**Kick-off: small collaborative robot arm**

Our customer supplies machine builders, who fit arms into their own benchtop test and assembly machines. They need a small six-axis collaborative arm that works beside people without a fence. We expect to make 400 a year.

**Work**
- Payload 3 kg, with its centre up to 50 mm in front of the tool plate.
- Reach 600 mm, from the shoulder's axis to the wrist's tilt axis.
- Every joint turns at 150°/s or more under load. The base and the tool each turn at least 300° either way.
- It returns to a taught point within ±0.05 mm.
- It stops on contact with a person, and stays where it is if the power fails.

**Fitting in**
- One fitter lifts it into the machine: 16 kg at most.
- The foot stands on a level spot 160 mm across. The plates already exist: four M6 threads on a 120 mm circle, and two 5 mm pins, 3 mm high and 110 mm apart, on a line midway between the threads.
- The tool plate follows ISO 9409-1-50-4-M6.
- Grippers come with a six-pole M8 plug. They take 24 V at up to 0.8 A, with two signals each way.
- The control cabinet exists. It gives 48 V and 600 W at most.
- No lead may hang outside the arm between foot and tool, where it could catch on the machine.

**Surroundings and service**
- Indoors, with dust and splashes: IP54.
- Machine builders can't keep a line waiting for a repair. The works of any one joint must come out and go back as a unit.

Choice of processes and suppliers is open.

**Design reasoning**

## What 3 kg asks of each joint

I number the joints J1 (base), J2 (shoulder), J3 (elbow), J4 (forearm roll), J5 (wrist tilt) and J6 (tool). The worst case is the arm stretched out level, with the tool swung outward. The load's centre is then √(62² + 107²) = 124 mm beyond J5, so 724 mm from J2.

With estimated link masses, J2 holds 9.81 × (2.2×0.145 + 1.7×0.29 + 1.65×0.44 + 1.8×0.63 + 0.4×0.67 + 3×0.724) = 50 Nm. Reaching 180°/s in 0.5 s takes (3.0 + 1.0) kg m² × 6.3 rad/s² = 25 Nm more; the 1.0 is the rotor and cam, seen through the gear.

| Joint | Holding load | Rated / peak | Brake at the joint |
|---|---|---|---|
| J1 | none on a level bench; 25 Nm to accelerate | 60 / 82 Nm | 0.8 × 120 = 96 Nm |
| J2 | 50 Nm | 60 / 82 Nm | 96 Nm |
| J3 | 23 Nm | 31 / 54 Nm | 0.45 × 100 = 45 Nm |
| J4, J5 | 4.5 Nm | 10 / 28 Nm | 0.2 × 100 = 20 Nm |
| J6 | the tool's inertia | 10 / 28 Nm | 20 Nm |

At 180°/s J2 needs 50 × 3.14 / 0.7 = 224 W, with 70% assumed for the gear. Its motor gives 240 W. J1's crossed-roller bearing also takes the 50 Nm as a tilting moment, so it is ordered with a moment rating above the 96 Nm that J2's brake can put on it in a stop.

## Layout: what folds past what

| Choice | Taken | Alternative, and why it loses |
|---|---|---|
| Forearm | back in the column's plane | Outside the upper arm, it lies at least 2 × 67 = 134 mm beside the base axis. The wrist then can't come nearer to that axis, and the upper arm's hubs face opposite ways. |
| Wrist | J5 and J6 pass each other at 62 mm | With crossing axes, J6's drive stands in front of J5's barrel: 36.5 + 93.6 + 17 = 147 mm from J5 to the tool face, against 84 mm. |
| Gear | strain wave | A planetary gear with 3 arcmin of play lets a point 600 mm out move 0.5 mm. |
| Drive sizes | three | With the largest everywhere, J3 gains 0.4 kg and J4 to J6 gain 3 × 0.70 = 2.1 kg. The arm then weighs 16.5 kg, and J2 holds 63 Nm, over its rating. |

The price of the first choice is that the forearm can't swing past the column. The price of the second is that the wrist axes don't meet in one point, so the controller has to solve poses by iteration.

The 62 mm come from the drives: two Ø54 cases leave 8 mm between them, where the 4.5 mm harness passes.

## One drive pattern, hollow throughout

Since a joint's works must come out as a unit, each is a cartridge: output bearing, strain wave gear, frameless motor, brake, encoders and board on one axis. The sizes are 20 (J1, J2), 17 (J3) and 14 (J4 to J6). A cartridge enters its housing from the output side and is held by M3 screws, twelve on size 20 and eight on the others.

A tube with a 10 mm bore runs through the middle and turns with the output. It carries the cores, and turns an encoder ring at the rear. A second ring sits on the motor shaft. Motor current and the difference between the two angles show contact. That saves torque sensors, but gear friction blurs small forces.

Eight M4 screws on Ø56 carry J2's output by friction: 96 / 0.028 / 8 = 429 N each when the brake slips. At an assumed coefficient of 0.15 that takes 2.9 kN of preload, still to be checked against the pressure under the heads. The dowel only sets the angle.

## Closed boxes under plastic covers

The long covers give access to the harness but no stiffness. So a cast deck closes each link's section under its cover. For the forearm's beam, about 73 × 23 mm with 3.5 mm walls, a closed box has 4 × 1,216² × 3.5 / 174 = 119,000 mm⁴ in torsion. An open channel has (73 + 46) × 3.5³ / 3 = 1,700 mm⁴. The rounded edges and the deck's openings take some of that back. J4's peak torque puts an estimated 28 MPa into the forearm, still to be tested.

## Making 400 sets a year

The five links are hollow, with side openings, and the upper arm and forearm have closed boxes. Milling can't reach into a closed box, and a die-casting tool can't draw a core out of one. Sand casting on a core can make them, and suits 400 a year. It asks for drafted ends, openings that hold the core, and seats milled afterwards.

| Pieces | Material | Process |
|---|---|---|
| Column, upper arm, elbow, forearm, wrist | aluminium A356 | sand cast, milled, painted |
| Foot, flange collar, tool flange | aluminium 6061-T6 | turned, drilled |
| Five caps, two long covers | PC-ABS | injection moulded |
| Motor cases, encoder housings | aluminium 6061-T6 | turned |
| Gear cases | aluminium 7075-T6 | turned; they lead the motor's heat to the casting |
| End shields | steel C45 | turned, blackened |
| Rotor shafts | alloy steel 42CrMo4 | turned, ground |
| Cable tubes | stainless steel 420 | turned, hardened, ground |
| Clamp rings; base plate | spring steel; stainless steel 304 | laser cut |
| Seam seals | rubber NBR | compression moulded |
| Gaskets | EPDM foam | die or laser cut |
| Boards | FR4 | etched, placed by machine |

Gears, bearings, motors, brakes, encoders, connectors and screws are bought.

## Keeping splashes out of a 1 mm seam

Links are 1 mm apart. A rubber lip bonded in one link reaches 1.45 mm, so the next link's machined face bends it back 0.45 mm. Covers close on 1.5 mm foam squeezed to 1 mm; their screw posts set that squeeze. They stand on the casting, except at J6, where the cap stands on the drive.

## Eleven cores through five joints, six through the last

Three supply cores, three returns, three auxiliary rails and two bus cores run from board to board. At 600 W each supply core carries 600 / 48 / 3 = 4.2 A. Bushes and clips grip them at both sides of a joint, and between these they lie loose in the tube. For the widest turns there is slack: a loop in the foot for J1, a bow in the elbow for J4, and two coils in J6's tube for the tool lead. The tool socket lies on J6's axis, so its plug only turns with the tool.

## Assembly, and getting a drive out

1. Build and run in each cartridge on the bench.
2. Plug J1's board, since J2 then covers it. Screw J1 and J2 into the column and bolt on the foot. Screw J4 into the forearm, and J5 and J6 into the wrist. Fit the collar, the tool plate and, once J6's board is plugged, its cap.
3. Bolt the empty elbow to J4's output through the cap's opening, with an angle-head driver. Then fit J3.
4. Join the links, threading the cores at each joint.
5. Plug the other boards, then close the other caps and the covers.

The Ø58 board can't pass size 14's Ø54 bore, so it goes in afterwards from the cap's side. J3's board does too, after the cable clip that sits under it. For service the order is reversed, and the cores must come out of their plug housings before they can leave the drive's tube. The seam seal clears the drive's flange by 0.2 mm all round, so it can stay in place.

## Check against the brief

The changes asked for below aren't in the model that follows yet, and must all be made before its release. The supply box and its hand unit aren't in it either, and are still to be designed.

| Target | Verdict |
|---|---|
| 400 a year | suited by the processes chosen; suppliers' capacity and assembly time are still to be confirmed |
| Reach 600 mm | met: 290 + 310 |
| Payload 3 kg, 50 mm out | met by calculation for the motors: 50 of 60 Nm at J2; the output bearings' moment ratings are still to be confirmed |
| 150°/s | met by calculation: J2 needs 50 × 2.62 / 0.7 = 187 of its 240 W. Planned are 180°/s at J1 to J4, 200°/s at J5 and J6. Beside people the contact forces may allow less; the buyer must say whether that will do |
| Base and tool ±300° | ±360° planned; cable life to be tested |
| ±0.05 mm | to be tested |
| Stop on contact | to be tested. With J2, J3 and J5 turning the same way, the stretched arm's load can hit at 3.14 × (0.724 + 0.434) + 3.49 × 0.124 = 4.1 m/s, and J1 adds to that. Beside people the controller holds the arm to a speed set by measured contact forces; a scanner may lift that limit while nobody is near. One way, J5 folds the wrist past the forearm with a gap of 6.5 mm, which can crush a finger (ISO 13854 asks for 25 mm), so its range must be cut to the other way only |
| Hold without power | met by calculation: each brake holds 1.9 times its load or more; the sag before they close is still to be measured |
| 16 kg | met by calculation: 14 kg, of which 13 kg is the estimated links and drives |
| Foot, tool plate | met for the Ø138 foot and both hole patterns; missed for the pins, whose hole and slot have no fit: at 5 ± 0.1 mm they can come out too tight, so the foot's drawing must give them play |
| Gripper supply | missed for tools without a bore over the socket, where the plug stands; met for the others: six-pole M8, 24 V at 1 A, two signals each way. For tools without the bore the socket must move to the side of a deeper flange collar, and the joint loads be worked out again. J5 must then fold less far that way too, or the plug can meet the forearm |
| 48 V, 600 W | not met until the supply box is designed, which is to come with each arm and go between cabinet and foot: the motors add up to 870 W, so it must cap the total at 600 W. It must also feed the three auxiliary rails separately, which the brief doesn't promise of the cabinet |
| No lead outside | met: all cores run inside, from the foot's connector to the tool socket. If that moves to the collar's side, the gripper's lead must be held close there |
| IP54 | to be tested |
| Works out as a unit | met at J1 and J2, though J1's output screws are reached from under the foot, with the arm off its machine; missed at J3 to J6, where the board, and at J3 a cable clip, comes off first and the rest comes out as a unit. J4 also comes out only after J3. The boards of J4 to J6, with their leads, must shrink to pass the Ø54 bore, perhaps in two layers, and J3's clip must move to the elbow housing. J3's motor leads must be drawn in too, as they stand out to the edge of its Ø64 bore. Whether J4 may wait for J3 is a question for the buyer |

One more weak spot is freeing a trapped person. Each brake has a release button on its board, but under a cap with three screws. J1 also slips when pushed with 96 / 0.6 = 160 N at the stretched wrist. So the supply box has a hand unit on a lead, with a button for each joint, and a battery for a power failure. A key switch on the box cuts the motors' supply and feeds the three auxiliary rails. A joint's board then opens its brake for as long as that joint's button is held. If the board itself has failed, the cap must still come off, and J1's button takes a rod through the shoulder. That is no way to free someone, so each button must become reachable from outside, say under a sealed plug. Whoever presses one must first hold the arm, for J2 with 50 / 0.6 = 83 N at the wrist.

design.py (build123d, millimetres) builds the pieces and their assembly, and ends with product, the parts list, where each made piece names the folder of its shop programs. Its other words: bodies: what moves as one, the first standing still; joins: how the copies of a body hold; joints: a tree, each at 0 in the pose drawn; couples: gears, screws, belts and cables; cables: drawn only; order: each copy with the way it comes from, and how far; show: about six seconds of the product at work; stands: false if it is held, hung or bolted down; mounted: what a wall, door or bench holds; yearly: how many are made in a year; spec: the ratings, loads, sizes and flows of such a product; drives: what moves each axis; tools: tool points with their payload; tolerances: datums, sizes and fits that matter, by piece. Part 1 of 3:

FILE: design.py
"""Six-axis collaborative arm: 3 kg, 600 mm, offset wrist, one hollow-shaft drive in each joint."""

import math
from collections import defaultdict
from dataclasses import dataclass
from functools import cache

from build123d import *


# ---------------------------------------------------------------- axes and pose
SHOULDER_Z, UPPER_ARM, FOREARM, WRIST_OFFSET = 220, 290, 310, 62
FOOT_TURN, ARM_LEAN, FOREARM_DIP = -21, 20, 25
SEAM = 1  # gap between two links, and under each cover

# ---------------------------------------------------------------- links
FOOT_R, FOOT_H, FOOT_SHOULDER, FOOT_BLEND = 69, 18, 20.5, 8
FOOT_CIRCLE, FOOT_HOLE, FOOT_CBORE, FOOT_SEAT = 120, 6.5, 10.5, 12
FOOT_PIN, FOOT_PINS_APART, FOOT_PIN_DEPTH, FOOT_SLOT = 5, 110, 4, 7
FOOT_CLIP = (2.5, -18.5)
FOOT_ROOM_R, PLATE_R, PLATE_T, PLATE_Z, PLATE_CIRCLE, PLATE_SEAL_R = 35, 48, 2, 6, 87, 40
INLET_Z, INLET_FACE, INLET_SPOT, INLET_THREAD, INLET_BACK = 31.5, 44, 22, 16, 10
COLUMN_R, SHOULDER_R, ELBOW_R, BARREL_R = 46, 47, 43, 36.5
COLUMN_BLEND, ELBOW_BLEND, NECK_BLEND, WEB_BLEND, TILT_BLEND = 6, 13, 6, 32, 4
WALL, NECK_WALL, SMALL_WALL, DRAFT = 7, 4, 3.5, 1.5
ARM_FACE, ARM_RIM, ARM_BACK, ARM_SWEEP, ARM_FULL = 62, 87, 29, 60, 0.19  # the inner face's crown sweeps into each hub over that length
ARM_HUBS = (46.5, 48, 10), (42.7, 42, -4)  # shoulder and elbow: the radius at the seam and at the rim, and how far that end leans toward the middle
# The upper arm is a tube that bends out of each hub, and is cut off at its cover's rim. A section in the bend: y of its widest line, how far that has run
# along the link, its share of the lean, the turn of the inner face, and the turn of the back
ARM_BEND = ((35, 0, 0, 0, 0), (41, 0, 0, 0, 0), (47, 0, 0, 0, 0), (53, 0, 0, 0, 0),  # these form the core's print
            (59, 0, 0.04, 16, 0), (66, 0, 0.21, 29, 0), (73, 0, 0.46, 41, 0), (80, 0, 0.72, 52, 0), (87, 0, 1, 62, 0), (91, 12, 1, 73, 15), (92, 42, 1, 86, 40), (92, 88, 1, 104, 68))
ARM_ROOM = ((10, 76, 22), (28, 76, 31), (46, 71, 36), (68, 67, 38), (100, 67.5, 37), (145, 68, 36), (190, 67.5, 35), (224, 67, 34), (246, 71, 31), (264, 76, 26), (280, 76, 19))  # z, its floor's y, half its width
ARM_DECK, ARM_WINDOWS, WINDOW_D, WINDOW_PLAY = 4, (95, 175), 22, 1.5  # a deck under each long cover closes the link's section; its core stands in the windows
ARM_SCREWS, ARM_CLIPS, ARM_PLUG = (-17, 66, 150, 234), (52, 218), 135
BEAM_START, BEAM_FACE, BEAM_RIM, BEAM_EDGE, BEAM_CROWN = 123, -43, -66, 13, 1.5
NECK_Z, NECK_HALF = 111, (29, 24)
BEAM_SCREWS = 49, 138
DECK_SUNK, DECK_CROWN, DECK_FILLET, BEAM_WINDOWS, BEAM_WELL, BEAM_CLIPS, BEAM_CLIP_Z = 2, 0.7, 2, (4, 124), 60, (40, 95), -1.5
WEB_HALF, WEB_RISE, TILT_TAPER = (33, 35), 28, 1.1
BOSS_D, SCREW_INSET, CLIP_X, CLIP_RISE = 9, 7.5, 7, 3.25
ELBOW_CLIP, CLIP_NOTCH = (-7, -26.5), 6  # on the J3 drive's end shield, whose spigot is notched for the tap
RING, BOLT_DEPTH, PRINT = 10, 7.8, 16  # the ring behind a drive's flange, and its threads; how far a core stands out of its casting
HUB_PLATE, HUB_HOLE, PILOT, HUB_CAST = 6, 26, 2, 8
CLOCK_D, CLOCK_DEPTH = 3, 4  # the hole that sets a casting's angle on its milling fixture
RECESS_PLAY, SEAL_SEAT, SEAL_DEPTH = 0.2, 1.5, 2  # round a drive's flange: its recess, and the step that the seam's lip seal is bonded in
LIP_T, LIP_PRESS = 0.85, 0.45  # the lip slants at 45 degrees, and is bent back by the next link

# ---------------------------------------------------------------- covers
SKIN, COVER_SKIN, MOULD_DRAFT, RIM_RADIUS = 2.5, 2.8, 1, 7
WRIST_REAR, WRIST_LEAN, WRIST_FULL = 38.7, 28, -0.02  # the wrist cap's rear wall carries on the web's blend: where it starts, its lean, and the fullness of its outline
STANDOFF_H, STANDOFF_THREAD, STANDOFF_CUP, STANDOFF_FLOOR = 4, 3.2, (4.8, 1.5), 2  # the wrist cap stands on three that hold the board; each of its posts has a cup that centres on one
COVER_FACET = 12
POST_D, POST_BORE, POST_HOLE, POST_FLOOR, POST_H, POST_DRAFT = 7.4, 5.3, 3.2, 2.5, 62, 0.6
LUG_W, LUG_T, LUG_SPOT, LUG_POINT, LUG_SUNK, LUG_FLOOR, LUG_THREAD, LEG_D = 7.4, 10, 5.7, 118, 1.5, 10.5, 6.5, 5.4  # each post of a cap has a leg, which centres in a drilled cone in a lug
GASKET_INSET, GASKET_W, FOAM_T, WASHER_T = 0.2, 3.1, 1.5, 0.5  # the foam closes a gap of 1

# ---------------------------------------------------------------- tool flange, ISO 9409-1-50-4-M6
COLLAR_R, COLLAR_FACE, COLLAR_PLATE, FLANGE_SEAT = 36, -10.5, 4, -9
FLANGE_D, FLANGE_T, TOOL_CIRCLE, TOOL_RECESS, TOOL_DEPTH, TOOL_PIN = 63, 8, 50, 31.5, 6.2, 6
FLANGE_CIRCLE, FLANGE_SCREWS_AT, FLANGE_CBORE, FLANGE_THREAD, FLANGE_SEAL_R, M4_CBORE = 52, 22.5, 4.4, 7.5, 23.2, 7.5
# The tool socket, M8 x 1 for a cordset to IEC 61076-2-104, lies on the axis under the recess's floor. Its plug stands in the tool's bore, and turns with the tool
SOCKET_Z, SOCKET_WELL, SOCKET_THREAD, SOCKET_PITCH, SOCKET_REACH, SOCKET_BACK, SOCKET_HEX, SOCKET_NOSE = -3.5, 16, 8, 0.5, 4.5, 12.5, 2, 7

# ---------------------------------------------------------------- drives; z runs from the output face to the board
FIT, CLOSE_FIT, BOND, LEAD = 0.02, 0.01, 0.06, 0.4
CAM_PRESS, BALL_PRESS, TUBE_PRESS = 0.03, 0.01, 0.02
REGISTER_FIT, BALL_BOND = 0.02, 0.03  # the warmed cases close on the gear's steel rings without play; the front bearing has room to be centred as it is bonded
TUBE_D, TUBE_BORE, TUBE_START, GROMMET_T = 12, 10, 4, 0.8
SHAFT_BORE, NOSE_D, JOURNAL_D, MAGNET_SEAT, SHAFT_COLLAR, FLATS, TAIL_D, TAIL_SUNK = 13, 16, 17, 19, 22, 15.6, 15, 4
BALL_OD, BALL_W, SPRING_H = 26, 5, 0.8
OUTER_FACE, OUTER_FLANGE, OUTER_SPIGOT, CASE_FLANGE, CASE_WEB = 3, 5, 3.5, 4, 3
CORD, GLAND_H, GLAND_W = 1.5, 1.2, 2.1  # the O-rings of the grease room
CUP_PILOT, CUP_BOSS, CUP_WALL, CLAMP_T = 14, 2.5, 0.5, 1.5
STATOR_SEAT, END_TURN, SHIELD_T, SHIELD_SPIGOT = 11, 3.5, 7, 1.5
BRAKE_D, BRAKE_H, BRAKE_CIRCLE, BRAKE_CBORE = 43, 13, 36, 2.6
TRACK_R, TRACK_T, TRACK_GAP, READER_R, READER_H = 10.5, 1.5, 0.8, 13, 5  # the motor's encoder ring has that gap to the brake and to the output's ring
TRACK_TOP = TRACK_GAP + TRACK_T  # from the brake's back
REAR_BORE, REAR_OD, REAR_W = 15, 21, 4  # the bearing at the cable tube's rear end
HOLDER_R, HOLDER_FLANGE, HOLDER_WALL, HOLDER_LIP, HOLDER_SLOT = 20.5, 1.5, 1.2, 0.5, 5
PILLAR_CIRCLE, PILLAR_AT, PILLAR_H, PILLAR_FLATS, PILLAR_STUD, PILLAR_THREAD, SHIELD_SCREWS_AT = 49, 90, 23, 4, 5, 6, 50
LEAD_AT, LEAD_R, LEAD_SLOT_R, LEAD_SLOT_W = 15, 24.5, 18.5, 5
BOARD_R, BOARD_T, BOARD_HOLE, BOARD_FLAT = 29, 1.6, 16, -23.5
BAYS_AT, BAY_CIRCLE, BAY_R = (55, 125), 62, 4.8  # the posts of the small caps pass the board in two bays and at its flat
# The mouths of a board's sockets, all on its top: x, y, and the way that each faces
SUPPLY_OUT, CONTROL_OUT, SUPPLY_IN, CONTROL_IN = (-8.5, -20.5, 270), (7.5, -20.5, 270), (10.6, 0.6, 180), (-10.6, -3.5, 0)
MOTOR_PLUG, BRAKE_PLUG, ENCODER_PLUG, PLUG_RISE = (26.4, 0.6, 0), (-23.8, 12.2, 180), (5.6, -11.9), 1.5
SUPPLY_CORE, CONTROL_CORE, MOTOR_CORE, BUNDLE_D, TOOL_BUNDLE_D, GROMMET_WAY = 1.3, 0.9, 1, 4.5, 2.8, 8.4
INLINE, INLINE_PITCH = (26, 29, 7), 2.5
COIL_R, COIL_TURNS = 2.8, 2  # the slack of the tool lead, in its cable tube

PITCH = {2.5: 0.45, 3: 0.5, 4: 0.7, 5: 0.8, 6: 1}
CLEAR = {2.5: 2.9, 3: 3.4, 4: 4.5, 5: 5.5}
HEAD = {2.5: 4.5, 3: 5.5, 4: 7, 5: 8.5}
KEY = {2.5: 2, 3: 2.5, 4: 3, 5: 4}
DOWEL_D, DOWEL_L, DOWEL_SLOT = 3, 8, 0.6


@dataclass(frozen=True)
class Size:
    """One of the three sizes of drive, named after its strain wave gear."""

    name: int
    ratio: int
    ring: int  # outside diameter of the circular spline
    teeth: float  # its width
    ring_circle: int
    ring_count: int
    bearing: int  # height of the output bearing
    cup: float  # length of the flexspline
    cup_d: float
    cup_circle: float  # of its eight screws
    cup_screw: int
    cup_grip: int  # their length
    count: int  # screws in the output face
    bolts: int  # screws into the housing
    stack: int
    rotor_d: int
    watts: int
    rated: int
    peak: int
    brake: float  # N m, which the gear bears at its output
    brake_watts: float
    grams: tuple  # circular spline, flexspline, wave generator, outer ring, inner ring, stator, rotor

    case_d = property(lambda g: g.ring + 4)
    bolt_circle = property(lambda g: g.ring + 10)
    flange_d = property(lambda g: g.ring + 16)
    seal_r = property(lambda g: g.flange_d / 2 + SEAL_SEAT)
    register_d = property(lambda g: g.ring - REGISTER_FIT)
    pilot_d = property(lambda g: g.ring - 4)
    out_circle = property(lambda g: g.ring - 14)
    stator_d = property(lambda g: g.ring - 6)
    pocket_d = property(lambda g: g.ring_circle - 5)
    shield_circle = property(lambda g: g.ring - 1)
    boss_d = property(lambda g: g.cup_circle + HEAD[g.cup_screw] + 1.5)
    bolts_at = property(lambda g: 180 / g.bolts)
    out_at = property(lambda g: 90 - 180 / g.count)
    shoulder = property(lambda g: g.bearing + CASE_FLANGE)
    ring_back = property(lambda g: g.bearing + g.cup)
    ring_front = property(lambda g: g.ring_back - g.teeth)
    register = property(lambda g: (g.teeth - GLAND_H) / 2)
    front_ball = property(lambda g: g.ring_back + 2)
    stator_z = property(lambda g: g.ring_back + STATOR_SEAT)
    case_end = property(lambda g: g.stator_z + g.stack + END_TURN + 1)
    brake_z = property(lambda g: g.case_end + SHIELD_T)
    brake_back = property(lambda g: g.brake_z + BRAKE_H)
    tube_end = property(lambda g: g.brake_back + READER_H + REAR_W)
    board_z = property(lambda g: g.brake_z + PILLAR_H)
    board_top = property(lambda g: g.board_z + BOARD_T)


SMALL = Size(14, 100, 50, 6, 44, 8, 14, 23.5, 36, 19.5, 3, 8, 6, 8, 9, 27, 80, 10, 28, 0.2, 2.5, (42, 18, 40, 90, 160, 85, 22))
MEDIUM = Size(17, 100, 60, 6.5, 54, 16, 15, 26.5, 43.5, 20.5, 4, 10, 8, 8, 11, 34, 150, 31, 54, 0.45, 3.5, (65, 26, 62, 110, 265, 140, 52))
LARGE = Size(20, 120, 70, 7.5, 62, 16, 16, 29, 51, 24, 5, 10, 8, 12, 16, 41, 240, 60, 82, 0.8, 5, (100, 36, 100, 135, 400, 260, 125))
SIZES = SMALL, MEDIUM, LARGE


@dataclass(frozen=True)
class Cap:
    """A white cap, in the frame of the drive under it. Its rim, as (y, z), falls from the neck's side to a skirt."""

    r: float
    top: float
    slant: float
    edge: float
    rim: tuple
    circle: float  # of its three screws
    lugs: tuple  # (angle, z) of their seats in the casting
    rib: float = 6.8  # the width of what ties a post to the wall
    dome: float = 400  # the crown's radius


def small_lugs(neck, skirt):  # the screws pass outside the board
    return (270, neck), *[(angle, skirt) for angle in BAYS_AT]


SHOULDER_CAP = Cap(SHOULDER_R, 120, 11, 4, ((-60, 123), (25, 101), (30, 88), (60, 88)), 82, ((270, 111), (17, 101), (163, 101)), 2)
ELBOW_CAP = Cap(ELBOW_R, 121.5, 11, 4, ((-60, 123), (22, 102), (27, 89), (60, 89)), 72, ((270, 112), (20, 101), (160, 101)), 2)
ROLL_CAP = Cap(BARREL_R, 106, 6, 10, ((-60, 116), (-14, 77), (-4, 53), (60, 53)), 63, small_lugs(86, 50.5))
TILT_CAP = Cap(BARREL_R - 0.6, 105, 0, 7, ((-60, 91), (60, 91)), 61, small_lugs(88.5, 88.5))
WRIST_CAP = Cap(BARREL_R, 107.5, 6, 11, ((-60, 106), (23, 71), (28, 44.5), (60, 44.5)), PILLAR_CIRCLE, (), dome=200)


def frame(origin, x, z):
    return Plane(origin, x_dir=x, z_dir=z).location


X, Y, Z = Vector(1, 0, 0), Vector(0, 1, 0), Vector(0, 0, 1)
BASE_OUT, ARM_OUT, ROLL_OUT, TILT_OUT, TOOL_OUT = 46, 67, 47, -50, -40  # where the output faces lie


@dataclass(frozen=True, eq=False)
class Joint6:
    """An axis. The drive's case sits in one link, with the board's flat (-y) toward the neck; its output is bolted to the other."""

    name: str
    size: Size
    housing: str
    at: Location  # the drive in the housing's frame
    hub: str
    out: Location  # its output in the other link's frame; the cables leave along +y
    mouth: float  # z of the housing's end face
    limit: int
    speed: int
    cap: Cap = None


J1 = Joint6("J1", LARGE, "column", frame((0, 0, BASE_OUT - SHOULDER_Z), -X, Z), "base", Pos(0, 0, BASE_OUT), 9.5, 360, 180)
J2 = Joint6("J2", LARGE, "column", frame((0, ARM_OUT, 0), X, -Y), "upper arm", frame((0, ARM_OUT, 0), X, -Y), 15, 135, 180, SHOULDER_CAP)
J3 = Joint6("J3", MEDIUM, "elbow", frame((0, ARM_OUT, 0), -X, -Y), "upper arm", frame((0, ARM_OUT, UPPER_ARM), -X, -Y), 15, 150, 180, ELBOW_CAP)
J4 = Joint6("J4", SMALL, "forearm", Pos(0, 0, ROLL_OUT), "elbow", frame((0, 0, ROLL_OUT), -X, Z), 14, 360, 180, ROLL_CAP)
J5 = Joint6("J5", SMALL, "wrist", frame((0, TILT_OUT, 0), Z, Y), "forearm", frame((0, TILT_OUT, FOREARM), X, Y), 10, 147, 200, TILT_CAP)
J6 = Joint6("J6", SMALL, "wrist", frame((-WRIST_OFFSET, 0, TOOL_OUT), Y, Z), "flange", Location(), 3, 360, 200, WRIST_CAP)
AXES = J1, J2, J3, J4, J5, J6

ARM_START = ARM_HUBS[0][2]
ARM_ENDS = ARM_HUBS[0][1], ARM_HUBS[1][1], UPPER_ARM - ARM_START - ARM_HUBS[1][2]
ARM_AXES = -ARM_START, UPPER_ARM - ARM_START  # J2 and J3, along the cover
BEAM_ENDS = BARREL_R, BARREL_R, FOREARM - BEAM_START
ARM_LID, BEAM_LID = (11, 8), (8, 4.5)  # a long cover's height, and that of its wall
ARM_COVER = frame((0, ARM_RIM, ARM_START), Z, Y)  # a long cover's frame: x along the link, z out of its rim
BEAM_COVER = frame((0, BEAM_RIM, BEAM_START), Z, -Y)
STANDING = (Align.CENTER, Align.CENTER, Align.MIN)


# ================================================================ shapes that several pieces use
def tan(degrees):
    return math.tan(math.radians(degrees))


def polar(r, degrees):
    return r * math.cos(math.radians(degrees)), r * math.sin(math.radians(degrees))


def circle_of(d, count, start=0.0):
    return [polar(d / 2, start + 360 * k / count) for k in range(count)]


def spots(points, z=0.0):
    return Locations(*[(x, y, z) for x, y in points])


def half_section(points):
    """A sketch to revolve about Z, from (r, z) corners; a third number rounds that corner."""
    with BuildSketch(Plane.XZ) as section:
        Polygon(*[p[:2] for p in points], align=None)
        for p in points:
            if len(p) > 2:
                fillet(section.vertices().sort_by_distance((p[0], p[1], 0))[0], p[2])
    return section.sketch


def turned(*points):
    with BuildPart() as part:
        revolve(half_section(points), Axis.Z)
    return part.part


def sleeve(inner, outer, z0, z1):
    return turned((inner, z0), (outer, z0), (outer, z1), (inner, z1))


def bevelled_ring(inner, outer, z0, z1, c=0.3):
    return turned((inner + c, z0), (outer - c, z0), (outer, z0 + c), (outer, z1 - c), (outer - c, z1), (inner + c, z1), (inner, z1 - c), (inner, z0 + c))


def drilled_depth(size, depth):
    return depth + 2 * PITCH[size]


@cache
def tapped(size, depth, way=-1):
    """A blind thread from z = 0, with the drilled hole under it."""
    core, floor = (size - PITCH[size]) / 2, drilled_depth(size, depth)
    return turned((0, 0), (size / 2, 0), (size / 2, way * depth), (core, way * depth), (core, way * floor), (0, way * floor))


def drill(points, d, z0, z1, at=Location()):
    with Locations(at), spots(points, z0):
        Cylinder(d / 2, z1 - z0, align=STANDING, mode=Mode.SUBTRACT)


def tap(points, size, z, depth, way=-1, at=Location()):
    with Locations(at), spots(points, z):
        add(tapped(size, depth, way), mode=Mode.SUBTRACT)


def blended(a, b, radius):
    """Two bodies joined with a fillet all round."""
    with BuildPart() as part:
        add([a, b])
        fillet(new_edges(a, b, combined=part.part), radius)
    return part.part


def barrel(r, z0, z1):
    """A cylinder whose ends, the core prints, are drafted."""
    return turned((0, z0 - 0.1 * r), (r, z0), (r, z1), (0, z1 + 0.1 * r))


def oval_bar(at, half, length):
    with BuildPart() as part:
        with BuildSketch(Plane(at)):
            Ellipse(*half)
        extrude(amount=length)
    return part.part


def link_outline(ends, inset=0.0):
    """Two round ends and the tangents between them, along x."""
    r0, r1, length = ends[0] - inset, ends[1] - inset, ends[2]
    angle = math.degrees(math.acos((r0 - r1) / length))
    (x0, y0), (x1, y1) = polar(r0, angle), polar(r1, angle)
    with BuildSketch() as outline:
        with BuildLine():
            ThreePointArc((x0, y0), (-r0, 0), (x0, -y0))
            Line((x0, -y0), (length + x1, -y1))
            ThreePointArc((length + x1, -y1), (length + r1, 0), (length + x1, y1))
            Line((length + x1, y1), (x0, y0))
        make_face()
    return outline.sketch


def cover_screws(ends, stations):
    """Pairs along the edges, and one at each end. A pair in the first round end takes the place of that end's."""
    r0, r1, length = ends[0] - SCREW_INSET, ends[1] - SCREW_INSET, ends[2]
    sides = [(x, side * (math.sqrt(r0 ** 2 - x ** 2) if x < 0 else r0 + (r1 - r0) * x / length)) for x in stations for side in (1, -1)]
    return ([(-r0, 0)] if stations[0] > 0 else []) + sides + [(length + r1, 0)]


def rim_profile(cap, grow):
    """All that lies under a cap's rim, seen along x."""
    with BuildSketch() as profile:
        Polygon((cap.rim[0][0], 20), (cap.rim[-1][0], 20), *cap.rim[::-1], align=None)
        for corner in cap.rim[1:-1]:
            fillet(profile.vertices().sort_by_distance((*corner, 0))[0], RIM_RADIUS)
        offset(amount=grow, kind=Kind.INTERSECTION)
    return profile.sketch


@cache
def under_rim(cap, grow):
    with BuildPart() as part:
        extrude(Plane.YZ * rim_profile(cap, grow), 60, both=True)
    return part.part


# ================================================================ castings: a skin, less the room that the core leaves
def past_rim(j, stock):
    """The part of the core that forms the rim under a cap."""
    with BuildPart() as part:
        add(sleeve(0, j.cap.r + 4, 40, 160))
        add(under_rim(j.cap, stock - SEAM / 2), mode=Mode.SUBTRACT)
    return j.at * part.part


def seat_ring(j, r, wall):
    """The metal round a drive's flange, which takes its screws, and its fillet to the wall."""
    back, inner = j.size.shoulder + RING, r - wall + 0.2
    return j.at * turned((0, -40), (r, -40), (r, back + 3), (inner, back + 3), (inner, back, 2.5), (0, back))


def mouth(j, r, stock):
    """The stepped opening that a drive goes into, with the seat of the seam's seal."""
    g, seat = j.size, j.size.seal_r
    recess, bore, lead = g.flange_d / 2 + RECESS_PLAY - stock, g.case_d / 2 - stock, 0 if stock else LEAD
    lead_in = [(recess, g.shoulder), (bore + lead, g.shoulder), (bore, g.shoulder + lead)] if lead else [(recess, g.shoulder - stock, 2.5), (bore, g.shoulder - stock)]
    rim = [(seat, j.mouth), (seat, j.mouth + SEAL_DEPTH), (recess, j.mouth + SEAL_DEPTH)] if lead else [(recess, j.mouth - stock)]
    return j.at * turned((0, -30), (r, -30), (r, j.mouth - stock), *rim, *lead_in, (bore, g.shoulder + RING + 1), (0, g.shoulder + RING + 1))


def pocket_step(j):
    """(r, z) of the step in an upper arm's hub: behind the heads of the drive's screws, the pocket clears only the bearing's body."""
    return j.size.bolt_circle / 2 - 2.4, j.size.bearing - OUTER_FLANGE - 4


def hub_pocket(j, r, stock, plate=HUB_PLATE):
    """The pocket that a drive's output seats in, with its pilot and the cables' hole."""
    g, face = j.size, j.mouth - SEAM + stock
    pocket, pilot, hole = g.flange_d / 2 + 0.6 - stock, g.pilot_d / 2 - stock, HUB_HOLE / 2 - stock
    floor, step = pocket_step(j) if j.hub == "upper arm" else (None, None)
    if stock:
        pocket = floor - stock if floor else pocket
        wall = [(pilot, PILOT + stock), (pocket, PILOT + stock, 2.5)]
    else:
        wall = [(pilot, PILOT - LEAD), (pilot + LEAD, PILOT), *([(floor, PILOT), (floor, step), (pocket, step)] if floor else [(pocket, PILOT)])]
    return j.out * turned((0, -plate - 3), (hole, -plate - 3), (hole, stock), (pilot, stock), *wall, (pocket, face), (r, face), (r, 45), (0, 45))


def lugs(j):
    with BuildPart() as part:
        for angle, z in j.cap.lugs:
            with BuildSketch(Plane.XY.offset(z + LUG_SUNK)), Locations(polar(j.cap.circle / 2 + 7, angle)):
                SlotCenterToCenter(14, LUG_W, rotation=angle)
            extrude(amount=-LUG_T)
    return j.at * part.part


def seat_rise(d):
    """How far the cone in a lug has risen at that diameter, from the edge of the leg's hole."""
    return (d - POST_HOLE) / 2 / tan(LUG_POINT / 2)


def bolt_points(g):
    return circle_of(g.bolt_circle, g.bolts, g.bolts_at)


def out_points(g):
    return circle_of(g.out_circle, g.count, g.out_at)


def dowel_point(g):
    return [polar(g.out_circle / 2, 270)]


def clock_point(g):
    return [polar(g.bolt_circle / 2, 90)]


def machine_housing(j, datum=False):
    """A casting's datum is the seat that is cut first; all else is cut with the casting located on it."""
    g = j.size
    tap(bolt_points(g), 3, g.shoulder, BOLT_DEPTH, 1, j.at)
    if datum:
        drill(clock_point(g), CLOCK_D, g.shoulder, g.shoulder + CLOCK_DEPTH + 1, j.at)
        drill(clock_point(g), CLOCK_D - 0.2, g.shoulder, g.shoulder + CLOCK_DEPTH + 1.5, j.at)
    for angle, z in j.cap.lugs if j.cap else ():
        with Locations(j.at * Pos(*polar(j.cap.circle / 2, angle), z)):
            add(turned((0, seat_rise(0)), (LUG_SPOT / 2, seat_rise(LUG_SPOT)), (LUG_SPOT / 2, LUG_FLOOR), (0, LUG_FLOOR)), mode=Mode.SUBTRACT)
        tap([polar(j.cap.circle / 2, angle)], 2.5, z, LUG_THREAD, at=j.at)


def back_face_d(g):
    return g.out_circle + HEAD[4] + 1


def dowel_slot(point, depth):
    """Radial, so that the dowel only clocks the piece and the pilot alone centres it."""
    with BuildPart() as slot:
        with BuildSketch(), Locations(*point):
            SlotCenterToCenter(DOWEL_SLOT, DOWEL_D, rotation=90)
        extrude(amount=depth)
    return slot.part


def machine_hub(j):
    drill([(0, 0)], back_face_d(j.size), -HUB_PLATE - 2, -HUB_PLATE, j.out)
    drill(out_points(j.size), CLEAR[4], -HUB_PLATE, 0, j.out)
    add(j.out * dowel_slot(dowel_point(j.size), -HUB_PLATE), mode=Mode.SUBTRACT)


def column_tee(wall):
    past = PRINT + 3 * wall
    return blended(J2.at * Rot(0, 0, 90) * barrel(SHOULDER_R - wall, J2.mouth - past, SHOULDER_CAP.top + past),
                   J1.at * turned((0, J1.mouth - past - 5), (COLUMN_R - wall, J1.mouth - past), (COLUMN_R - wall, SHOULDER_Z - BASE_OUT), (0, SHOULDER_Z - BASE_OUT)), COLUMN_BLEND + wall)


@cache
def column_skin():
    return column_tee(0)


def column_room(stock):
    with BuildPart() as room:
        add(column_tee(WALL))
        add([seat_ring(J1, COLUMN_R, WALL), seat_ring(J2, SHOULDER_R - 1, WALL - 1), lugs(J2)], mode=Mode.SUBTRACT)
        add([mouth(J1, COLUMN_R + 1, stock), mouth(J2, SHOULDER_R + 1, stock), past_rim(J2, stock)])
    return room.part


def make_column():
    with BuildPart() as column:
        add(column_skin())
        add(column_room(0), mode=Mode.SUBTRACT)
        machine_housing(J1, datum=True)
        machine_housing(J2)
    return column.part


@cache
def elbow_skin():
    neck = J4.out * turned((0, -ROLL_OUT), (BARREL_R, -ROLL_OUT), (BARREL_R, J4.mouth + PRINT), (0, J4.mouth + PRINT + 4))
    return blended(J3.at * Rot(0, 0, 90) * barrel(ELBOW_R, J3.mouth - PRINT, ELBOW_CAP.top + PRINT), neck, ELBOW_BLEND)


def elbow_room(stock):
    with BuildPart() as room:
        add(J3.at * Rot(0, 0, 90) * sleeve(0, ELBOW_R - WALL, 0, ELBOW_CAP.top + PRINT))
        add(J4.out * turned((0, -ROLL_OUT), (BARREL_R - NECK_WALL, -ROLL_OUT), (BARREL_R - NECK_WALL, -HUB_CAST, 4), (0, -HUB_CAST)))
        add([seat_ring(J3, ELBOW_R, WALL), lugs(J3)], mode=Mode.SUBTRACT)
        add([mouth(J3, ELBOW_R + 1, stock), past_rim(J3, stock), hub_pocket(J4, BARREL_R + 1, stock)])
    return room.part


def make_elbow():
    with BuildPart() as elbow:
        add(elbow_skin())
        add(elbow_room(0), mode=Mode.SUBTRACT)
        machine_housing(J3, datum=True)
        machine_hub(J4)
    return elbow.part


def oval(crown, side, back, half, full):
    """A section through the (y, z) of its crown, its widest line and its back. Each half is an ellipse, filled out at its shoulders by that share, and still drafted from its tip."""
    middle, halves = Vector(0, *side), []
    for tip, way, share in zip((crown, back), (1, -1), full):
        out = Vector(0, *tip) - middle
        points = [middle + (X * way * half * c + out * s * (1 - share * abs(c) / 4)) * (1 + share * (q + q * q) / 2) for c, s in circle_of(2, 24)[:13] for q in [(2 * s * c) ** 2]]
        halves.append(Edge.make_spline(points, [out * math.pi / 12, out * -math.pi / 12], parameters=list(range(13)), scale=False))
    return Wire(halves)


def arm_half(z):
    """Half the upper arm's width, along its straight edges."""
    return ARM_ENDS[0] + (ARM_ENDS[1] - ARM_ENDS[0]) * (z - ARM_START) / ARM_ENDS[2]


def arm_bend(hub, axis, way):
    """The sections from one hub toward the link's middle."""
    (seam_r, rim_r, lean), seam, sections = hub, ARM_OUT - J2.mouth + SEAM, []
    for y, along, share, turn, back in ARM_BEND:
        z = axis + way * (lean * share + along)
        half = arm_half(z) if along else seam_r + (rim_r - seam_r) * share
        (run, sunk), (behind, raised) = polar(1, turn), polar(half + (ARM_BACK - half) * back / 90, back)
        sunk = sunk if turn < 90 else 1
        crown = min(y, seam) + (ARM_FACE - seam) * sunk, axis + way * (seam_r + ARM_SWEEP * (1 - run))
        sections.append(oval(crown, (y, z), (y + raised, z - way * behind), half, (ARM_FULL * sunk ** 4, 0)))
    return sections


@cache
def arm_tube():
    y, z = ARM_BEND[-1][0], UPPER_ARM / 2
    middle = oval((ARM_FACE, z), (y, z), (y + ARM_BACK, z), arm_half(z), (ARM_FULL, 0))
    return Solid.make_loft([*arm_bend(ARM_HUBS[0], 0, 1), middle, *arm_bend(ARM_HUBS[1], UPPER_ARM, -1)[::-1]])


def arm_windows():
    """(x, radius) of the openings in the deck: the wells over each hub's screws, and for the core's prints."""
    wells = [(x, back_face_d(j.size) / 2 + WINDOW_PLAY) for x, j in zip(ARM_AXES, (J2, J3))]
    return wells + [(x, WINDOW_D / 2) for x in ARM_WINDOWS]


def clip_points(stations):
    return [(x, CLIP_X) for x in stations]


def screw_bosses(ends, stations, top, depth):
    with BuildPart() as part:
        for x, y in cover_screws(ends, stations):
            angle = math.copysign(90, y) if y else 180 * (x < 0)
            with BuildSketch(Plane.XY.offset(top)), Locations(Vector(x, y) + Vector(polar(4, angle))):
                SlotCenterToCenter(8, BOSS_D - 1, rotation=angle)
            extrude(amount=-depth - top)
    return part.part


def arm_room(stock):
    """A flat channel under the deck, which runs into the well over each hub."""
    top, well = ARM_RIM - ARM_DECK, ARM_OUT + HUB_CAST - ARM_RIM
    with BuildPart() as room:
        add(Solid.make_loft([oval((floor, z), ((floor + top) / 2 + 1, z), (top, z), half, (0.1, 0.14)) for z, floor, half in ARM_ROOM]))
        for x, r in arm_windows():
            with Locations(ARM_COVER * Pos(x, 0)):
                add(turned((0, well), (r, well, 2), (r, 2 * PRINT), (0, 2 * PRINT)) if x in ARM_AXES else sleeve(0, r, -ARM_DECK - 3, 2 * PRINT))
        add([hub_pocket(j, j.cap.r + 6, stock) for j in (J2, J3)])
    return room.part


def make_upper_arm():
    with BuildPart() as arm:
        add(arm_tube())
        split(bisect_by=Plane(ARM_COVER), keep=Keep.BOTTOM)
        add(arm_room(0), mode=Mode.SUBTRACT)
        for j in J2, J3:
            machine_hub(j)
        tap(cover_screws(ARM_ENDS, ARM_SCREWS), 2.5, 0, 6.5, at=ARM_COVER)
        drill(clip_points(ARM_CLIPS), 3, -ARM_DECK - 1, 0, ARM_COVER)
    return arm.part


def along_beam(*corners):
    """One half section, in the forearm cover's frame, run along the beam and round both its ends."""
    section, length = half_section(corners), BEAM_ENDS[2]
    with BuildPart() as part:
        for place in Rot(0, 0, 90), Pos(length, 0) * Rot(0, 0, -90):
            revolve(place * section, Axis(place.position, Z), 180)
            extrude(place * section, length, dir=X if place.position.X == 0 else -X)
    return BEAM_COVER * part.part


def beam(wall):
    r, floor = BARREL_R - wall, BEAM_RIM - BEAM_FACE + wall
    return along_beam((0, floor), (r, floor + BEAM_CROWN, BEAM_EDGE - wall), (r, PRINT / 2 + wall), (0, PRINT / 2 + 3 + wall))


def beam_deck():
    """It closes the beam's section, and is thinnest at the parting. The leads lie on it."""
    top, under, side, foot = -DECK_SUNK, -DECK_SUNK - SMALL_WALL, BARREL_R - SMALL_WALL + 0.2, DECK_CROWN + DECK_FILLET + 0.3
    with BuildPart() as deck:
        add(along_beam((0, under), (side, under - DECK_CROWN, DECK_FILLET), (side, under - foot), (BARREL_R, under - foot),
                       (BARREL_R, top + foot), (side, top + foot), (side, top + DECK_CROWN, DECK_FILLET), (0, top)))
        add(J5.out * sleeve(0, BARREL_R + 1, BEAM_RIM - TILT_OUT + DECK_SUNK + 1, 12))
        drill([(x, 0) for x in BEAM_WINDOWS], WINDOW_D, under - 2, 0, BEAM_COVER)
        drill([(0, 0)], BEAM_WELL, BEAM_RIM - TILT_OUT, -HUB_CAST, J5.out)
    return deck.part


def neck(wall):
    return oval_bar(frame((0, BEAM_FACE - 14, NECK_Z), X, Y), (NECK_HALF[0] - wall, NECK_HALF[1] - wall), 14 - BEAM_FACE)


@cache
def forearm_skin():
    top = ROLL_CAP.top - 6
    roll = J4.at * Rot(0, 0, 90) * turned((0, J4.mouth - PRINT - 4), (BARREL_R, J4.mouth - PRINT), (BARREL_R, top + 2), (BARREL_R - 8, top + 6), (BARREL_R - 8, top + PRINT), (0, top + PRINT + 3))
    hub = J5.out * Rot(0, 0, 270) * turned((0, -8), (BARREL_R - 0.6, -8), (BARREL_R - 0.6, J5.mouth + PRINT), (0, J5.mouth + PRINT + 4))
    with BuildPart() as skin:
        add(blended(roll, neck(0), NECK_BLEND))
        add(blended(beam(0), hub, NECK_BLEND))
    return skin.part


def forearm_room(stock):
    with BuildPart() as room:
        add([J4.at * Rot(0, 0, 90) * sleeve(0, BARREL_R - SMALL_WALL, 0, ROLL_CAP.top - 1), neck(NECK_WALL), beam(SMALL_WALL)])
        add([seat_ring(J4, BARREL_R, SMALL_WALL), beam_deck(), lugs(J4)], mode=Mode.SUBTRACT)
        add(BEAM_COVER * screw_bosses(BEAM_ENDS, BEAM_SCREWS, stock + 1, BEAM_FACE - BEAM_RIM), mode=Mode.SUBTRACT)
        drill(clip_points(BEAM_CLIPS), BOSS_D, BEAM_RIM - BEAM_FACE, BEAM_CLIP_Z + min(stock, 1.5), BEAM_COVER)
        extrude(BEAM_COVER * Pos(0, 0, stock) * link_outline(BEAM_ENDS, -1), 2 * PRINT, dir=-Y)
        add([mouth(J4, BARREL_R + 1, stock), past_rim(J4, stock), hub_pocket(J5, BARREL_R + 4, stock)])
    return room.part


def make_forearm():
    with BuildPart() as forearm:
        add(forearm_skin())
        add(forearm_room(0), mode=Mode.SUBTRACT)
        machine_housing(J4)
        machine_hub(J5)
        tap(cover_screws(BEAM_ENDS, BEAM_SCREWS), 2.5, 0, 6.5, at=BEAM_COVER)
        tap(clip_points(BEAM_CLIPS), 3, BEAM_CLIP_Z, 7, at=BEAM_COVER)
    return forearm.part


def head_tee(wall):
    """The flange barrel with the web from the tilt barrel, which is level underneath and rises toward the cap."""
    with BuildPart() as web:
        for x in 0, WRIST_OFFSET:
            rise = x * tan(WEB_RISE) / 2
            with BuildSketch(Plane((-x, 0, rise), x_dir=-Z, z_dir=X)):
                Ellipse(WEB_HALF[1] + rise - 1.1 * wall, WEB_HALF[0] - wall)
        loft()
    return blended(J6.at * Rot(0, 0, 90) * barrel(BARREL_R - wall, J6.mouth - 25, WRIST_CAP.top + PRINT / 2), web.part, WEB_BLEND + wall)


@cache
def wrist_skin():
    ends = [(J5.mouth - PRINT, TILT_OUT + J5.mouth - PRINT), (TILT_CAP.top, TILT_OUT + TILT_CAP.top)]
    (r0, z0), (r1, z1) = [(BARREL_R + 0.2 - abs(y) * tan(TILT_TAPER), z) for z, y in ends]
    tilt = J5.at * Rot(0, 0, 90) * turned((0, z0), (r0, z0), (BARREL_R + 0.2, -TILT_OUT), (r1, z1), (0, z1))
    return blended(head_tee(0), tilt, TILT_BLEND)


def wrist_room(stock):
    with BuildPart() as room:
        add(head_tee(SMALL_WALL))
        add(seat_ring(J6, BARREL_R, SMALL_WALL), mode=Mode.SUBTRACT)
        add(J5.at * Rot(0, 0, 90) * sleeve(0, BARREL_R - NECK_WALL, 0, TILT_CAP.top))
        add([seat_ring(J5, BARREL_R, NECK_WALL), Pos(0, 0, NECK_WALL - BARREL_R - 30) * Box(200, 100, 60, mode=Mode.PRIVATE)], mode=Mode.SUBTRACT)
        add(lugs(J5), mode=Mode.SUBTRACT)
        add([mouth(J5, BARREL_R + 1, stock), mouth(J6, WRIST_OFFSET, stock), past_rim(J5, stock), past_rim(J6, stock)])
    return room.part


def make_wrist():
    with BuildPart() as wrist:
        add(wrist_skin())
        add(wrist_room(0), mode=Mode.SUBTRACT)
        machine_housing(J5, datum=True)
        machine_housing(J6)
    return wrist.part


# ================================================================ covers
def leaning_wall(cap, wall):
    """The wrist cap's wall, lofted between two sections that are parallel to its rim. It is round in front and leans in behind."""
    (y0, z0), (y1, z1) = cap.rim[:2]
    slope, sections = (z1 - z0) / (y1 - y0), []
    for rise in -40, 45:
        z, r = z0 - y0 * slope + rise, cap.r - wall - rise * tan(MOULD_DRAFT)
        rear = WRIST_REAR - (wall / polar(1, WRIST_LEAN)[0] + rise * tan(WRIST_LEAN)) / (1 - slope * tan(WRIST_LEAN))
        sections.append(oval((r, z + r * slope), (0, z), (-rear, z - rear * slope), r, (0, WRIST_FULL)))
    return Solid.make_loft(sections, ruled=True)


def cap_wall(cap, wall):
    base, r = cap.rim[-1][1], cap.r - wall
    if cap is WRIST_CAP:
        return leaning_wall(cap, wall)
    return Rot(0, 0, 90) * turned((0, base - 10), (r + 10 * tan(MOULD_DRAFT), base - 10), (r - 90 * tan(MOULD_DRAFT), base + 90), (0, base + 90))


def dome(cap, wall):
    """A cap's body: drafted walls under a slanted crown."""
    with BuildPart() as part:
        add(cap_wall(cap, wall))
        y, z = polar(cap.dome, 90 - cap.slant)
        with Locations((0, -y, cap.top - z)):
            Sphere(cap.dome - wall, rotation=(0, 90, 0), mode=Mode.INTERSECT)
        fillet(part.faces().filter_by(GeomType.SPHERE)[0].edges(), cap.edge - wall)
    return part.part


def post(foot, height, draft=MOULD_DRAFT):
    return turned((0, foot), (POST_D / 2, foot), (POST_D / 2 + height * tan(draft), foot + height), (0, foot + height))


def screw_well(foot, floor, height=25, draft=MOULD_DRAFT):
    hole, bore, seat, top = POST_HOLE / 2, POST_BORE / 2, foot + floor, foot + height
    return turned((0, foot), (hole, foot), (hole + floor * tan(draft), seat), (bore, seat), (bore + (top - seat) * tan(draft), top), (0, top))


def standoff_posts():
    """Short posts under the wrist cap's crown. They seat on the standoffs, which sets the squeeze of its seal."""
    top, (d, depth) = SMALL.board_top + STANDOFF_H, STANDOFF_CUP
    with BuildPart() as part, spots(PILLARS, top):
        add(post(-depth, 15))
        add(turned((0, -depth), (d / 2 + 0.1, -depth), (d / 2, 0), (0, 0)), mode=Mode.SUBTRACT)
    return part.part


def cap_posts(cap):
    """Posts, each tied to the wall by a rib. Their legs locate the cap in the casting, and set the squeeze of its seal."""
    if cap is WRIST_CAP:
        return standoff_posts()
    with BuildPart() as part:
        for angle, z in cap.lugs:
            with BuildSketch(Plane.XY.offset(z)), Locations(polar(cap.circle / 2 + 5, angle)):
                Rectangle(10, cap.rib, rotation=angle)
            extrude(amount=POST_H, taper=-POST_DRAFT)
            with Locations(polar(cap.circle / 2, angle)):
                add(post(z, POST_H, POST_DRAFT))
        add(under_rim(cap, SEAM), mode=Mode.SUBTRACT)
        for angle, z in cap.lugs:
            with spots([polar(cap.circle / 2, angle)], z):
                add(turned((0, 0), (POST_HOLE / 2, 0), (LEG_D / 2, seat_rise(LEG_D)), (LEG_D / 2 + LUG_FLOOR * tan(POST_DRAFT), LUG_FLOOR), (0, LUG_FLOOR)))
    return part.part


def cap_room(cap):
    with BuildPart() as room:
        add(dome(cap, SKIN))
        add(cap_posts(cap), mode=Mode.SUBTRACT)
    return room.part


def cap_wells(cap):
    if cap is WRIST_CAP:
        return [Pos(point) * screw_well(SMALL.board_top + STANDOFF_H, STANDOFF_FLOOR) for point in PILLARS]
    return [Pos(polar(cap.circle / 2, angle)) * screw_well(z, LUG_FLOOR, POST_H, POST_DRAFT) for angle, z in cap.lugs]


def make_cap(cap):
    with BuildPart() as part:
        add(dome(cap, 0))
        with BuildPart(mode=Mode.SUBTRACT):
            add(under_rim(cap, SEAM / 2))
            add(cap_posts(cap), mode=Mode.SUBTRACT)
        add(cap_room(cap), mode=Mode.SUBTRACT)
        add(cap_wells(cap), mode=Mode.SUBTRACT)
    return part.part


def make_cap_seal(cap):  # a foam strip laid along the rim, drawn at its free height
    with BuildPart() as strip:
        add(leaning_wall(cap, 0.7) - leaning_wall(cap, SKIN) if cap is WRIST_CAP else sleeve(cap.r - SKIN, cap.r - 0.7, 30, 140))
        add(under_rim(cap, FOAM_T - SEAM / 2), mode=Mode.INTERSECT)
        add(under_rim(cap, -SEAM / 2), mode=Mode.SUBTRACT)
    return strip.part


def lid(ends, heights, wall):
    """A long cover's body: a low wall, a facet all round and a flat face."""
    top, edge = heights[0] - wall, heights[1] - wall
    with BuildPart() as part:
        steps = [(wall - 0.1, -3), (wall + 0.2, edge), (COVER_FACET + wall / 3, top)]
        loft([Plane.XY.offset(z) * link_outline(ends, inset) for inset, z in steps], ruled=True)
        levels = part.edges().filter_by(lambda e: e.bounding_box().size.Z < 0.01).group_by(Axis.Z)
        fillet(levels[2], 25 - wall)
        fillet([e for e in part.edges() if e.bounding_box().size.Z < 0.01 and abs(e.center().Z - edge) < 0.01], 3.5 - wall)
    return part.part


def cover_posts(ends, stations):
    return [Pos(x, y) * post(0, 15) for x, y in cover_screws(ends, stations)]


def cover_wells(ends, stations):
    return [Pos(x, y) * screw_well(0, POST_FLOOR) for x, y in cover_screws(ends, stations)]


def make_cover(ends, stations, heights):
    with BuildPart() as cover:
        add(lid(ends, heights, 0))
        with BuildPart(mode=Mode.SUBTRACT):
            add(lid(ends, heights, COVER_SKIN))
            extrude(Plane.XY.offset(SEAM) * link_outline(ends, -2), -6)
            add(cover_posts(ends, stations), mode=Mode.SUBTRACT)
        add(cover_wells(ends, stations), mode=Mode.SUBTRACT)
    return cover.part


def make_gasket(ends):  # drawn at its free height
    with BuildPart() as gasket:
        with BuildSketch():
            add(link_outline(ends, GASKET_INSET))
            add(link_outline(ends, GASKET_INSET + GASKET_W), mode=Mode.SUBTRACT)
        extrude(amount=FOAM_T)
    return gasket.part


def seam_seal_section(g):
    """From the housing's end face: the side that looks at the drive, down to the lip's edge; then the lip's back and the heel."""
    bore, heel, reach, (out, up) = g.flange_d / 2 + RECESS_PLAY, g.seal_r - BOND / 2, SEAM + LIP_PRESS, polar(LIP_T, 45)
    inside = [(bore, SEAL_DEPTH), (bore, 0), (bore + reach, -reach)]
    return inside, [(bore + reach + out, up - reach), (heel, 0), (heel, SEAL_DEPTH - 0.3), (heel - 0.3, SEAL_DEPTH)]


def make_seam_seal(g):
    """The seal between two links, 60 Shore A, drawn free. Its greased lip points outward and runs on the next link's milled face, with about 0.2 N m of drag."""
    with BuildPart() as seal:
        revolve(half_section(sum(seam_seal_section(g), [])), Axis.Z)
    return seal.part


# ================================================================ foot and flange
def foot_section():
    g, top, seat = J1.size, BASE_OUT + J1.mouth - SEAM, BASE_OUT
    pocket, pilot, hole = g.flange_d / 2 + 0.6, g.pilot_d / 2, HUB_HOLE / 2
    outside = [(FOOT_R - 1, 0), (FOOT_R, 1), (FOOT_R, FOOT_H - 1), (FOOT_R - 1, FOOT_H), (COLUMN_R, FOOT_SHOULDER, FOOT_BLEND), (COLUMN_R, top)]
    above = [(pocket, top), (pocket, seat + PILOT), (pilot + LEAD, seat + PILOT), (pilot, seat + PILOT - LEAD), (pilot, seat), (hole, seat)]
    below = [(hole, seat - HUB_PLATE), (FOOT_ROOM_R, seat - HUB_PLATE), (FOOT_ROOM_R, PLATE_Z + SEAM), (PLATE_SEAL_R, PLATE_Z + SEAM), (PLATE_SEAL_R, PLATE_Z), (PLATE_R + 0.3, PLATE_Z), (PLATE_R + 0.3, 0)]
    return outside, above, below


INLET = frame((0, INLET_FACE, INLET_Z), X, Y)
SOCKET = frame((0, 0, SOCKET_Z), X, -Z)
FOOT_BOLTS, PLATE_SCREWS = circle_of(FOOT_CIRCLE, 4, 45), circle_of(PLATE_CIRCLE, 4, 45)
FLANGE_SCREWS, TOOL_SCREWS = circle_of(FLANGE_CIRCLE, 4, FLANGE_SCREWS_AT), circle_of(TOOL_CIRCLE, 4, 45)
FLANGE_DOWEL = [polar(FLANGE_CIRCLE / 2, 270)]


def make_foot():
    with BuildPart() as foot:
        revolve(half_section(sum(foot_section(), [])), Axis.Z)
        machine_hub(J1)
        drill(FOOT_BOLTS, FOOT_HOLE, 0, FOOT_SEAT)
        drill(FOOT_BOLTS, FOOT_CBORE, FOOT_SEAT, FOOT_SHOULDER + 5)
        tap(PLATE_SCREWS, 3, PLATE_Z, 7, way=1)
        drill([FOOT_CLIP], 3, BASE_OUT - HUB_PLATE, BASE_OUT)
        drill([(FOOT_PINS_APART / 2, 0)], FOOT_PIN, 0, FOOT_PIN_DEPTH)
        with BuildSketch(), Locations((-FOOT_PINS_APART / 2, 0)):
            SlotOverall(FOOT_SLOT, FOOT_PIN)
        extrude(amount=FOOT_PIN_DEPTH, mode=Mode.SUBTRACT)
        drill([(0, 0)], INLET_SPOT, 0, 30, INLET)
        drill([(0, 0)], INLET_THREAD, -INLET_BACK - 1, 0, INLET)
    return foot.part


def make_base_plate():
    with BuildPart() as plate:
        with BuildSketch():
            Circle(PLATE_R)
            with Locations(*PLATE_SCREWS):
                Circle(CLEAR[3] / 2, mode=Mode.SUBTRACT)
        extrude(amount=PLATE_T)
    return plate.part


def make_base_gasket():
    with BuildPart() as gasket:
        with BuildSketch():
            Circle(PLATE_SEAL_R - GASKET_INSET)
            Circle(FOOT_ROOM_R, mode=Mode.SUBTRACT)
        extrude(amount=FOAM_T)
    return gasket.part


def make_flange_gasket():
    with BuildPart() as gasket:
        with BuildSketch():
            Circle(FLANGE_SEAL_R - GASKET_INSET)
            Circle(SOCKET_WELL / 2 + GASKET_INSET, mode=Mode.SUBTRACT)
        extrude(amount=FOAM_T)
    return gasket.part

def collar_section():
    pilot, well, seat, face = SMALL.pilot_d / 2, SOCKET_WELL / 2, FLANGE_D / 2, FLANGE_SEAT + SEAM
    outside = [(COLLAR_R - 1, COLLAR_FACE), (COLLAR_R, COLLAR_FACE + 1), (COLLAR_R, PILOT)]
    above = [(pilot + LEAD, PILOT), (pilot, PILOT - LEAD), (pilot, 0), (0, 0)]
    below = [(0, SOCKET_Z), (well, SOCKET_Z), (well, face), (FLANGE_SEAL_R, face), (FLANGE_SEAL_R, FLANGE_SEAT), (seat, FLANGE_SEAT), (seat, COLLAR_FACE + LEAD), (seat + LEAD, COLLAR_FACE)]
    return outside, above, below


def make_collar():
    with BuildPart() as collar:
        revolve(half_section(sum(collar_section(), [])), Axis.Z)
        drill(out_points(SMALL), CLEAR[4], -COLLAR_PLATE, 0)
        drill(out_points(SMALL), M4_CBORE, FLANGE_SEAT, -COLLAR_PLATE)
        add(dowel_slot(dowel_point(SMALL), FLANGE_SEAT), mode=Mode.SUBTRACT)
        tap(FLANGE_SCREWS, 4, FLANGE_SEAT, FLANGE_THREAD, way=1)
        add(Pos(0, 0, FLANGE_SEAT) * dowel_slot(FLANGE_DOWEL, DOWEL_L / 2 + 0.5), mode=Mode.SUBTRACT)
        drill([(0, 0)], SOCKET_THREAD, SOCKET_Z, 0)
    return collar.part


def flange_section():
    r, recess, well = (FLANGE_D - FIT) / 2, TOOL_RECESS / 2, SOCKET_WELL / 2
    return [(r - 1, 0), (r, 1), (r, FLANGE_T - LEAD), (r - LEAD, FLANGE_T)], [(well, FLANGE_T), (well, TOOL_DEPTH), (recess, TOOL_DEPTH), (recess, 1), (recess + 1, 0)]


def make_tool_flange():
    """ISO 9409-1-50-4-M6: spigot 63 h8, recess 31.5 H7, pin hole 6 H7. The tool's face is z = 0."""
    with BuildPart() as flange:
        revolve(half_section(sum(flange_section(), [])), Axis.Z)
        drill(TOOL_SCREWS, 6, 0, FLANGE_T)
        drill([(0, TOOL_CIRCLE / 2)], TOOL_PIN, 0, FLANGE_T)
        drill(FLANGE_DOWEL, DOWEL_D, FLANGE_T - DOWEL_L / 2 - 0.5, FLANGE_T)
        drill(FLANGE_DOWEL, DOWEL_D - 0.2, FLANGE_T - DOWEL_L / 2 - 1, FLANGE_T)
        drill(FLANGE_SCREWS, CLEAR[4], 0, FLANGE_T)
        drill(FLANGE_SCREWS, M4_CBORE, 0, FLANGE_CBORE)
    return flange.part


# ================================================================ the drives' made pieces
def ring_points(g):
    return circle_of(g.ring_circle, g.ring_count)


def cup_points(g):
    return circle_of(g.cup_circle, 8)


def keeper_points(g):
    return circle_of(g.bolt_circle, 2)


def shield_points(g):
    return circle_of(g.shield_circle, 3, SHIELD_SCREWS_AT)


PILLARS, BRAKE_SCREWS, READER_SCREWS = circle_of(PILLAR_CIRCLE, 3, PILLAR_AT), circle_of(BRAKE_CIRCLE, 3, PILLAR_AT), circle_of(BRAKE_CIRCLE, 2)


def gear_case_section(g):
    """Outside from front to back, then the bore from the back, then the bore from the front."""
    flange, body, bore, web, end = g.flange_d / 2, (g.case_d - FIT) / 2, g.register_d / 2, g.cup_d / 2 + 0.75, g.ring_front + g.register
    gland = g.bearing + GLAND_H
    outside = [(flange, g.bearing), (flange, g.shoulder), (body, g.shoulder), (body, end - LEAD), (body - LEAD, end)]
    back = [(bore + LEAD, end), (bore, end - LEAD), (bore, g.ring_front), (web, g.ring_front)]
    front = [(web, g.ring_front - CASE_WEB), (bore, g.ring_front - CASE_WEB), (bore, gland + 0.3), (bore + 0.3, gland), (bore + GLAND_W, gland), (bore + GLAND_W, g.bearing)]
    return outside, back, front


def make_gear_case(g):
    """Aluminium, since the motor's heat goes through it into the casting."""
    with BuildPart() as case:
        revolve(half_section(sum(gear_case_section(g), [])), Axis.Z)
        drill(bolt_points(g), CLEAR[3], g.bearing, g.shoulder)
        drill(keeper_points(g), 3, g.bearing, g.shoulder)
        drill(ring_points(g), CLEAR[3], g.ring_front - CASE_WEB, g.ring_front)
    return case.part


def motor_case_section(g):
    body, stator, pocket, ball, lip = g.case_d / 2 - 0.1, g.stator_d / 2, g.pocket_d / 2, (BALL_OD + BALL_BOND) / 2, BALL_OD / 2 - 1.5
    start, floor, relief, ring = g.ring_back - g.register, g.front_ball + BALL_W, g.cup_d / 2 + 0.75, g.register_d / 2
    outside = [(body, start), (body, g.case_end)]
    back = [(stator + LEAD, g.case_end), (stator, g.case_end - LEAD), (stator, g.stator_z), (pocket, g.stator_z), (pocket, floor),
            (ball + LEAD, floor), (ball, floor - LEAD), (ball, g.front_ball), (lip, g.front_ball)]
    front = [(lip, g.ring_back + 1), (relief, g.ring_back + 1), (relief, g.ring_back), (ring, g.ring_back), (ring, start + LEAD), (ring + LEAD, start)]
    return outside, back, front


def make_motor_case(g):
    with BuildPart() as case:
        revolve(half_section(sum(motor_case_section(g), [])), Axis.Z)
        tap(ring_points(g), 3, g.ring_back, 8, way=1)
        tap(shield_points(g), 2.5, g.case_end, 6)
    return case.part


def end_shield_section(g):
    body, spigot, ball, lip = g.case_d / 2 - 0.1, (g.stator_d - CLOSE_FIT) / 2, (BALL_OD + CLOSE_FIT) / 2, BALL_OD / 2 - 2.5
    nose, floor = g.case_end - SHIELD_SPIGOT, g.case_end + BALL_W + SPRING_H
    outside = [(spigot - LEAD, nose), (spigot, nose + LEAD), (spigot, g.case_end), (body, g.case_end), (body, g.brake_z)]
    inside = [(lip, g.brake_z), (lip, floor), (ball, floor), (ball, g.case_end + LEAD), (ball + LEAD, g.case_end), (spigot - 1.2, g.case_end), (spigot - 1.2, nose)]
    return outside, inside


def make_end_shield(g):
    with BuildPart() as shield:
        revolve(half_section(sum(end_shield_section(g), [])), Axis.Z)
        drill(shield_points(g), CLEAR[2.5], g.case_end - SHIELD_SPIGOT, g.brake_z)
        drill(BRAKE_SCREWS + PILLARS, 2.5, g.case_end - SHIELD_SPIGOT, g.brake_z)
        if g is J3.size:
            drill([ELBOW_CLIP], CLIP_NOTCH, g.case_end - SHIELD_SPIGOT, g.case_end)
            drill([ELBOW_CLIP], 3, g.case_end, g.brake_z)
        with BuildSketch(Plane.XY.offset(g.brake_z)), Locations(polar(g.case_d / 2, LEAD_AT)):
            SlotCenterToCenter(g.case_d - 2 * LEAD_SLOT_R, LEAD_SLOT_W, rotation=LEAD_AT)
        extrude(amount=-SHIELD_T - SHIELD_SPIGOT, mode=Mode.SUBTRACT)
    return shield.part


def rotor_shaft_section(g, grinding=0.0):
    """Cam seat, front journal, collar, magnet seat, rear journal with the brake's flats, encoder seat."""
    nose, journal, seat, collar, tail = (NOSE_D + CAM_PRESS) / 2 + grinding, (JOURNAL_D + BALL_PRESS) / 2 + grinding, (MAGNET_SEAT - BOND) / 2, SHAFT_COLLAR / 2, (TAIL_D - BOND) / 2
    start, end, front, neck = g.ring_front - 1, g.brake_back + TRACK_TOP, g.front_ball + BALL_W, g.brake_back - TAIL_SUNK
    nose_end = [(nose - 0.3, start), (nose, start + 0.3), (nose, g.front_ball + 0.3), (journal - 0.2, g.front_ball + 0.3), (journal, g.front_ball + 0.7), (journal, front), (seat, front),
                (seat, g.stator_z - 2), (collar, g.stator_z - 2)]
    tail_end = [(collar, g.stator_z), (seat, g.stator_z), (seat, g.case_end - 0.3), (seat - 0.3, g.case_end), (journal, g.case_end), (journal, neck - 0.3), (journal - 0.3, neck),
                (tail, neck), (tail, end - 0.3), (tail - 0.3, end)]
    return nose_end, tail_end, [(SHAFT_BORE / 2, end), (SHAFT_BORE / 2, start)]
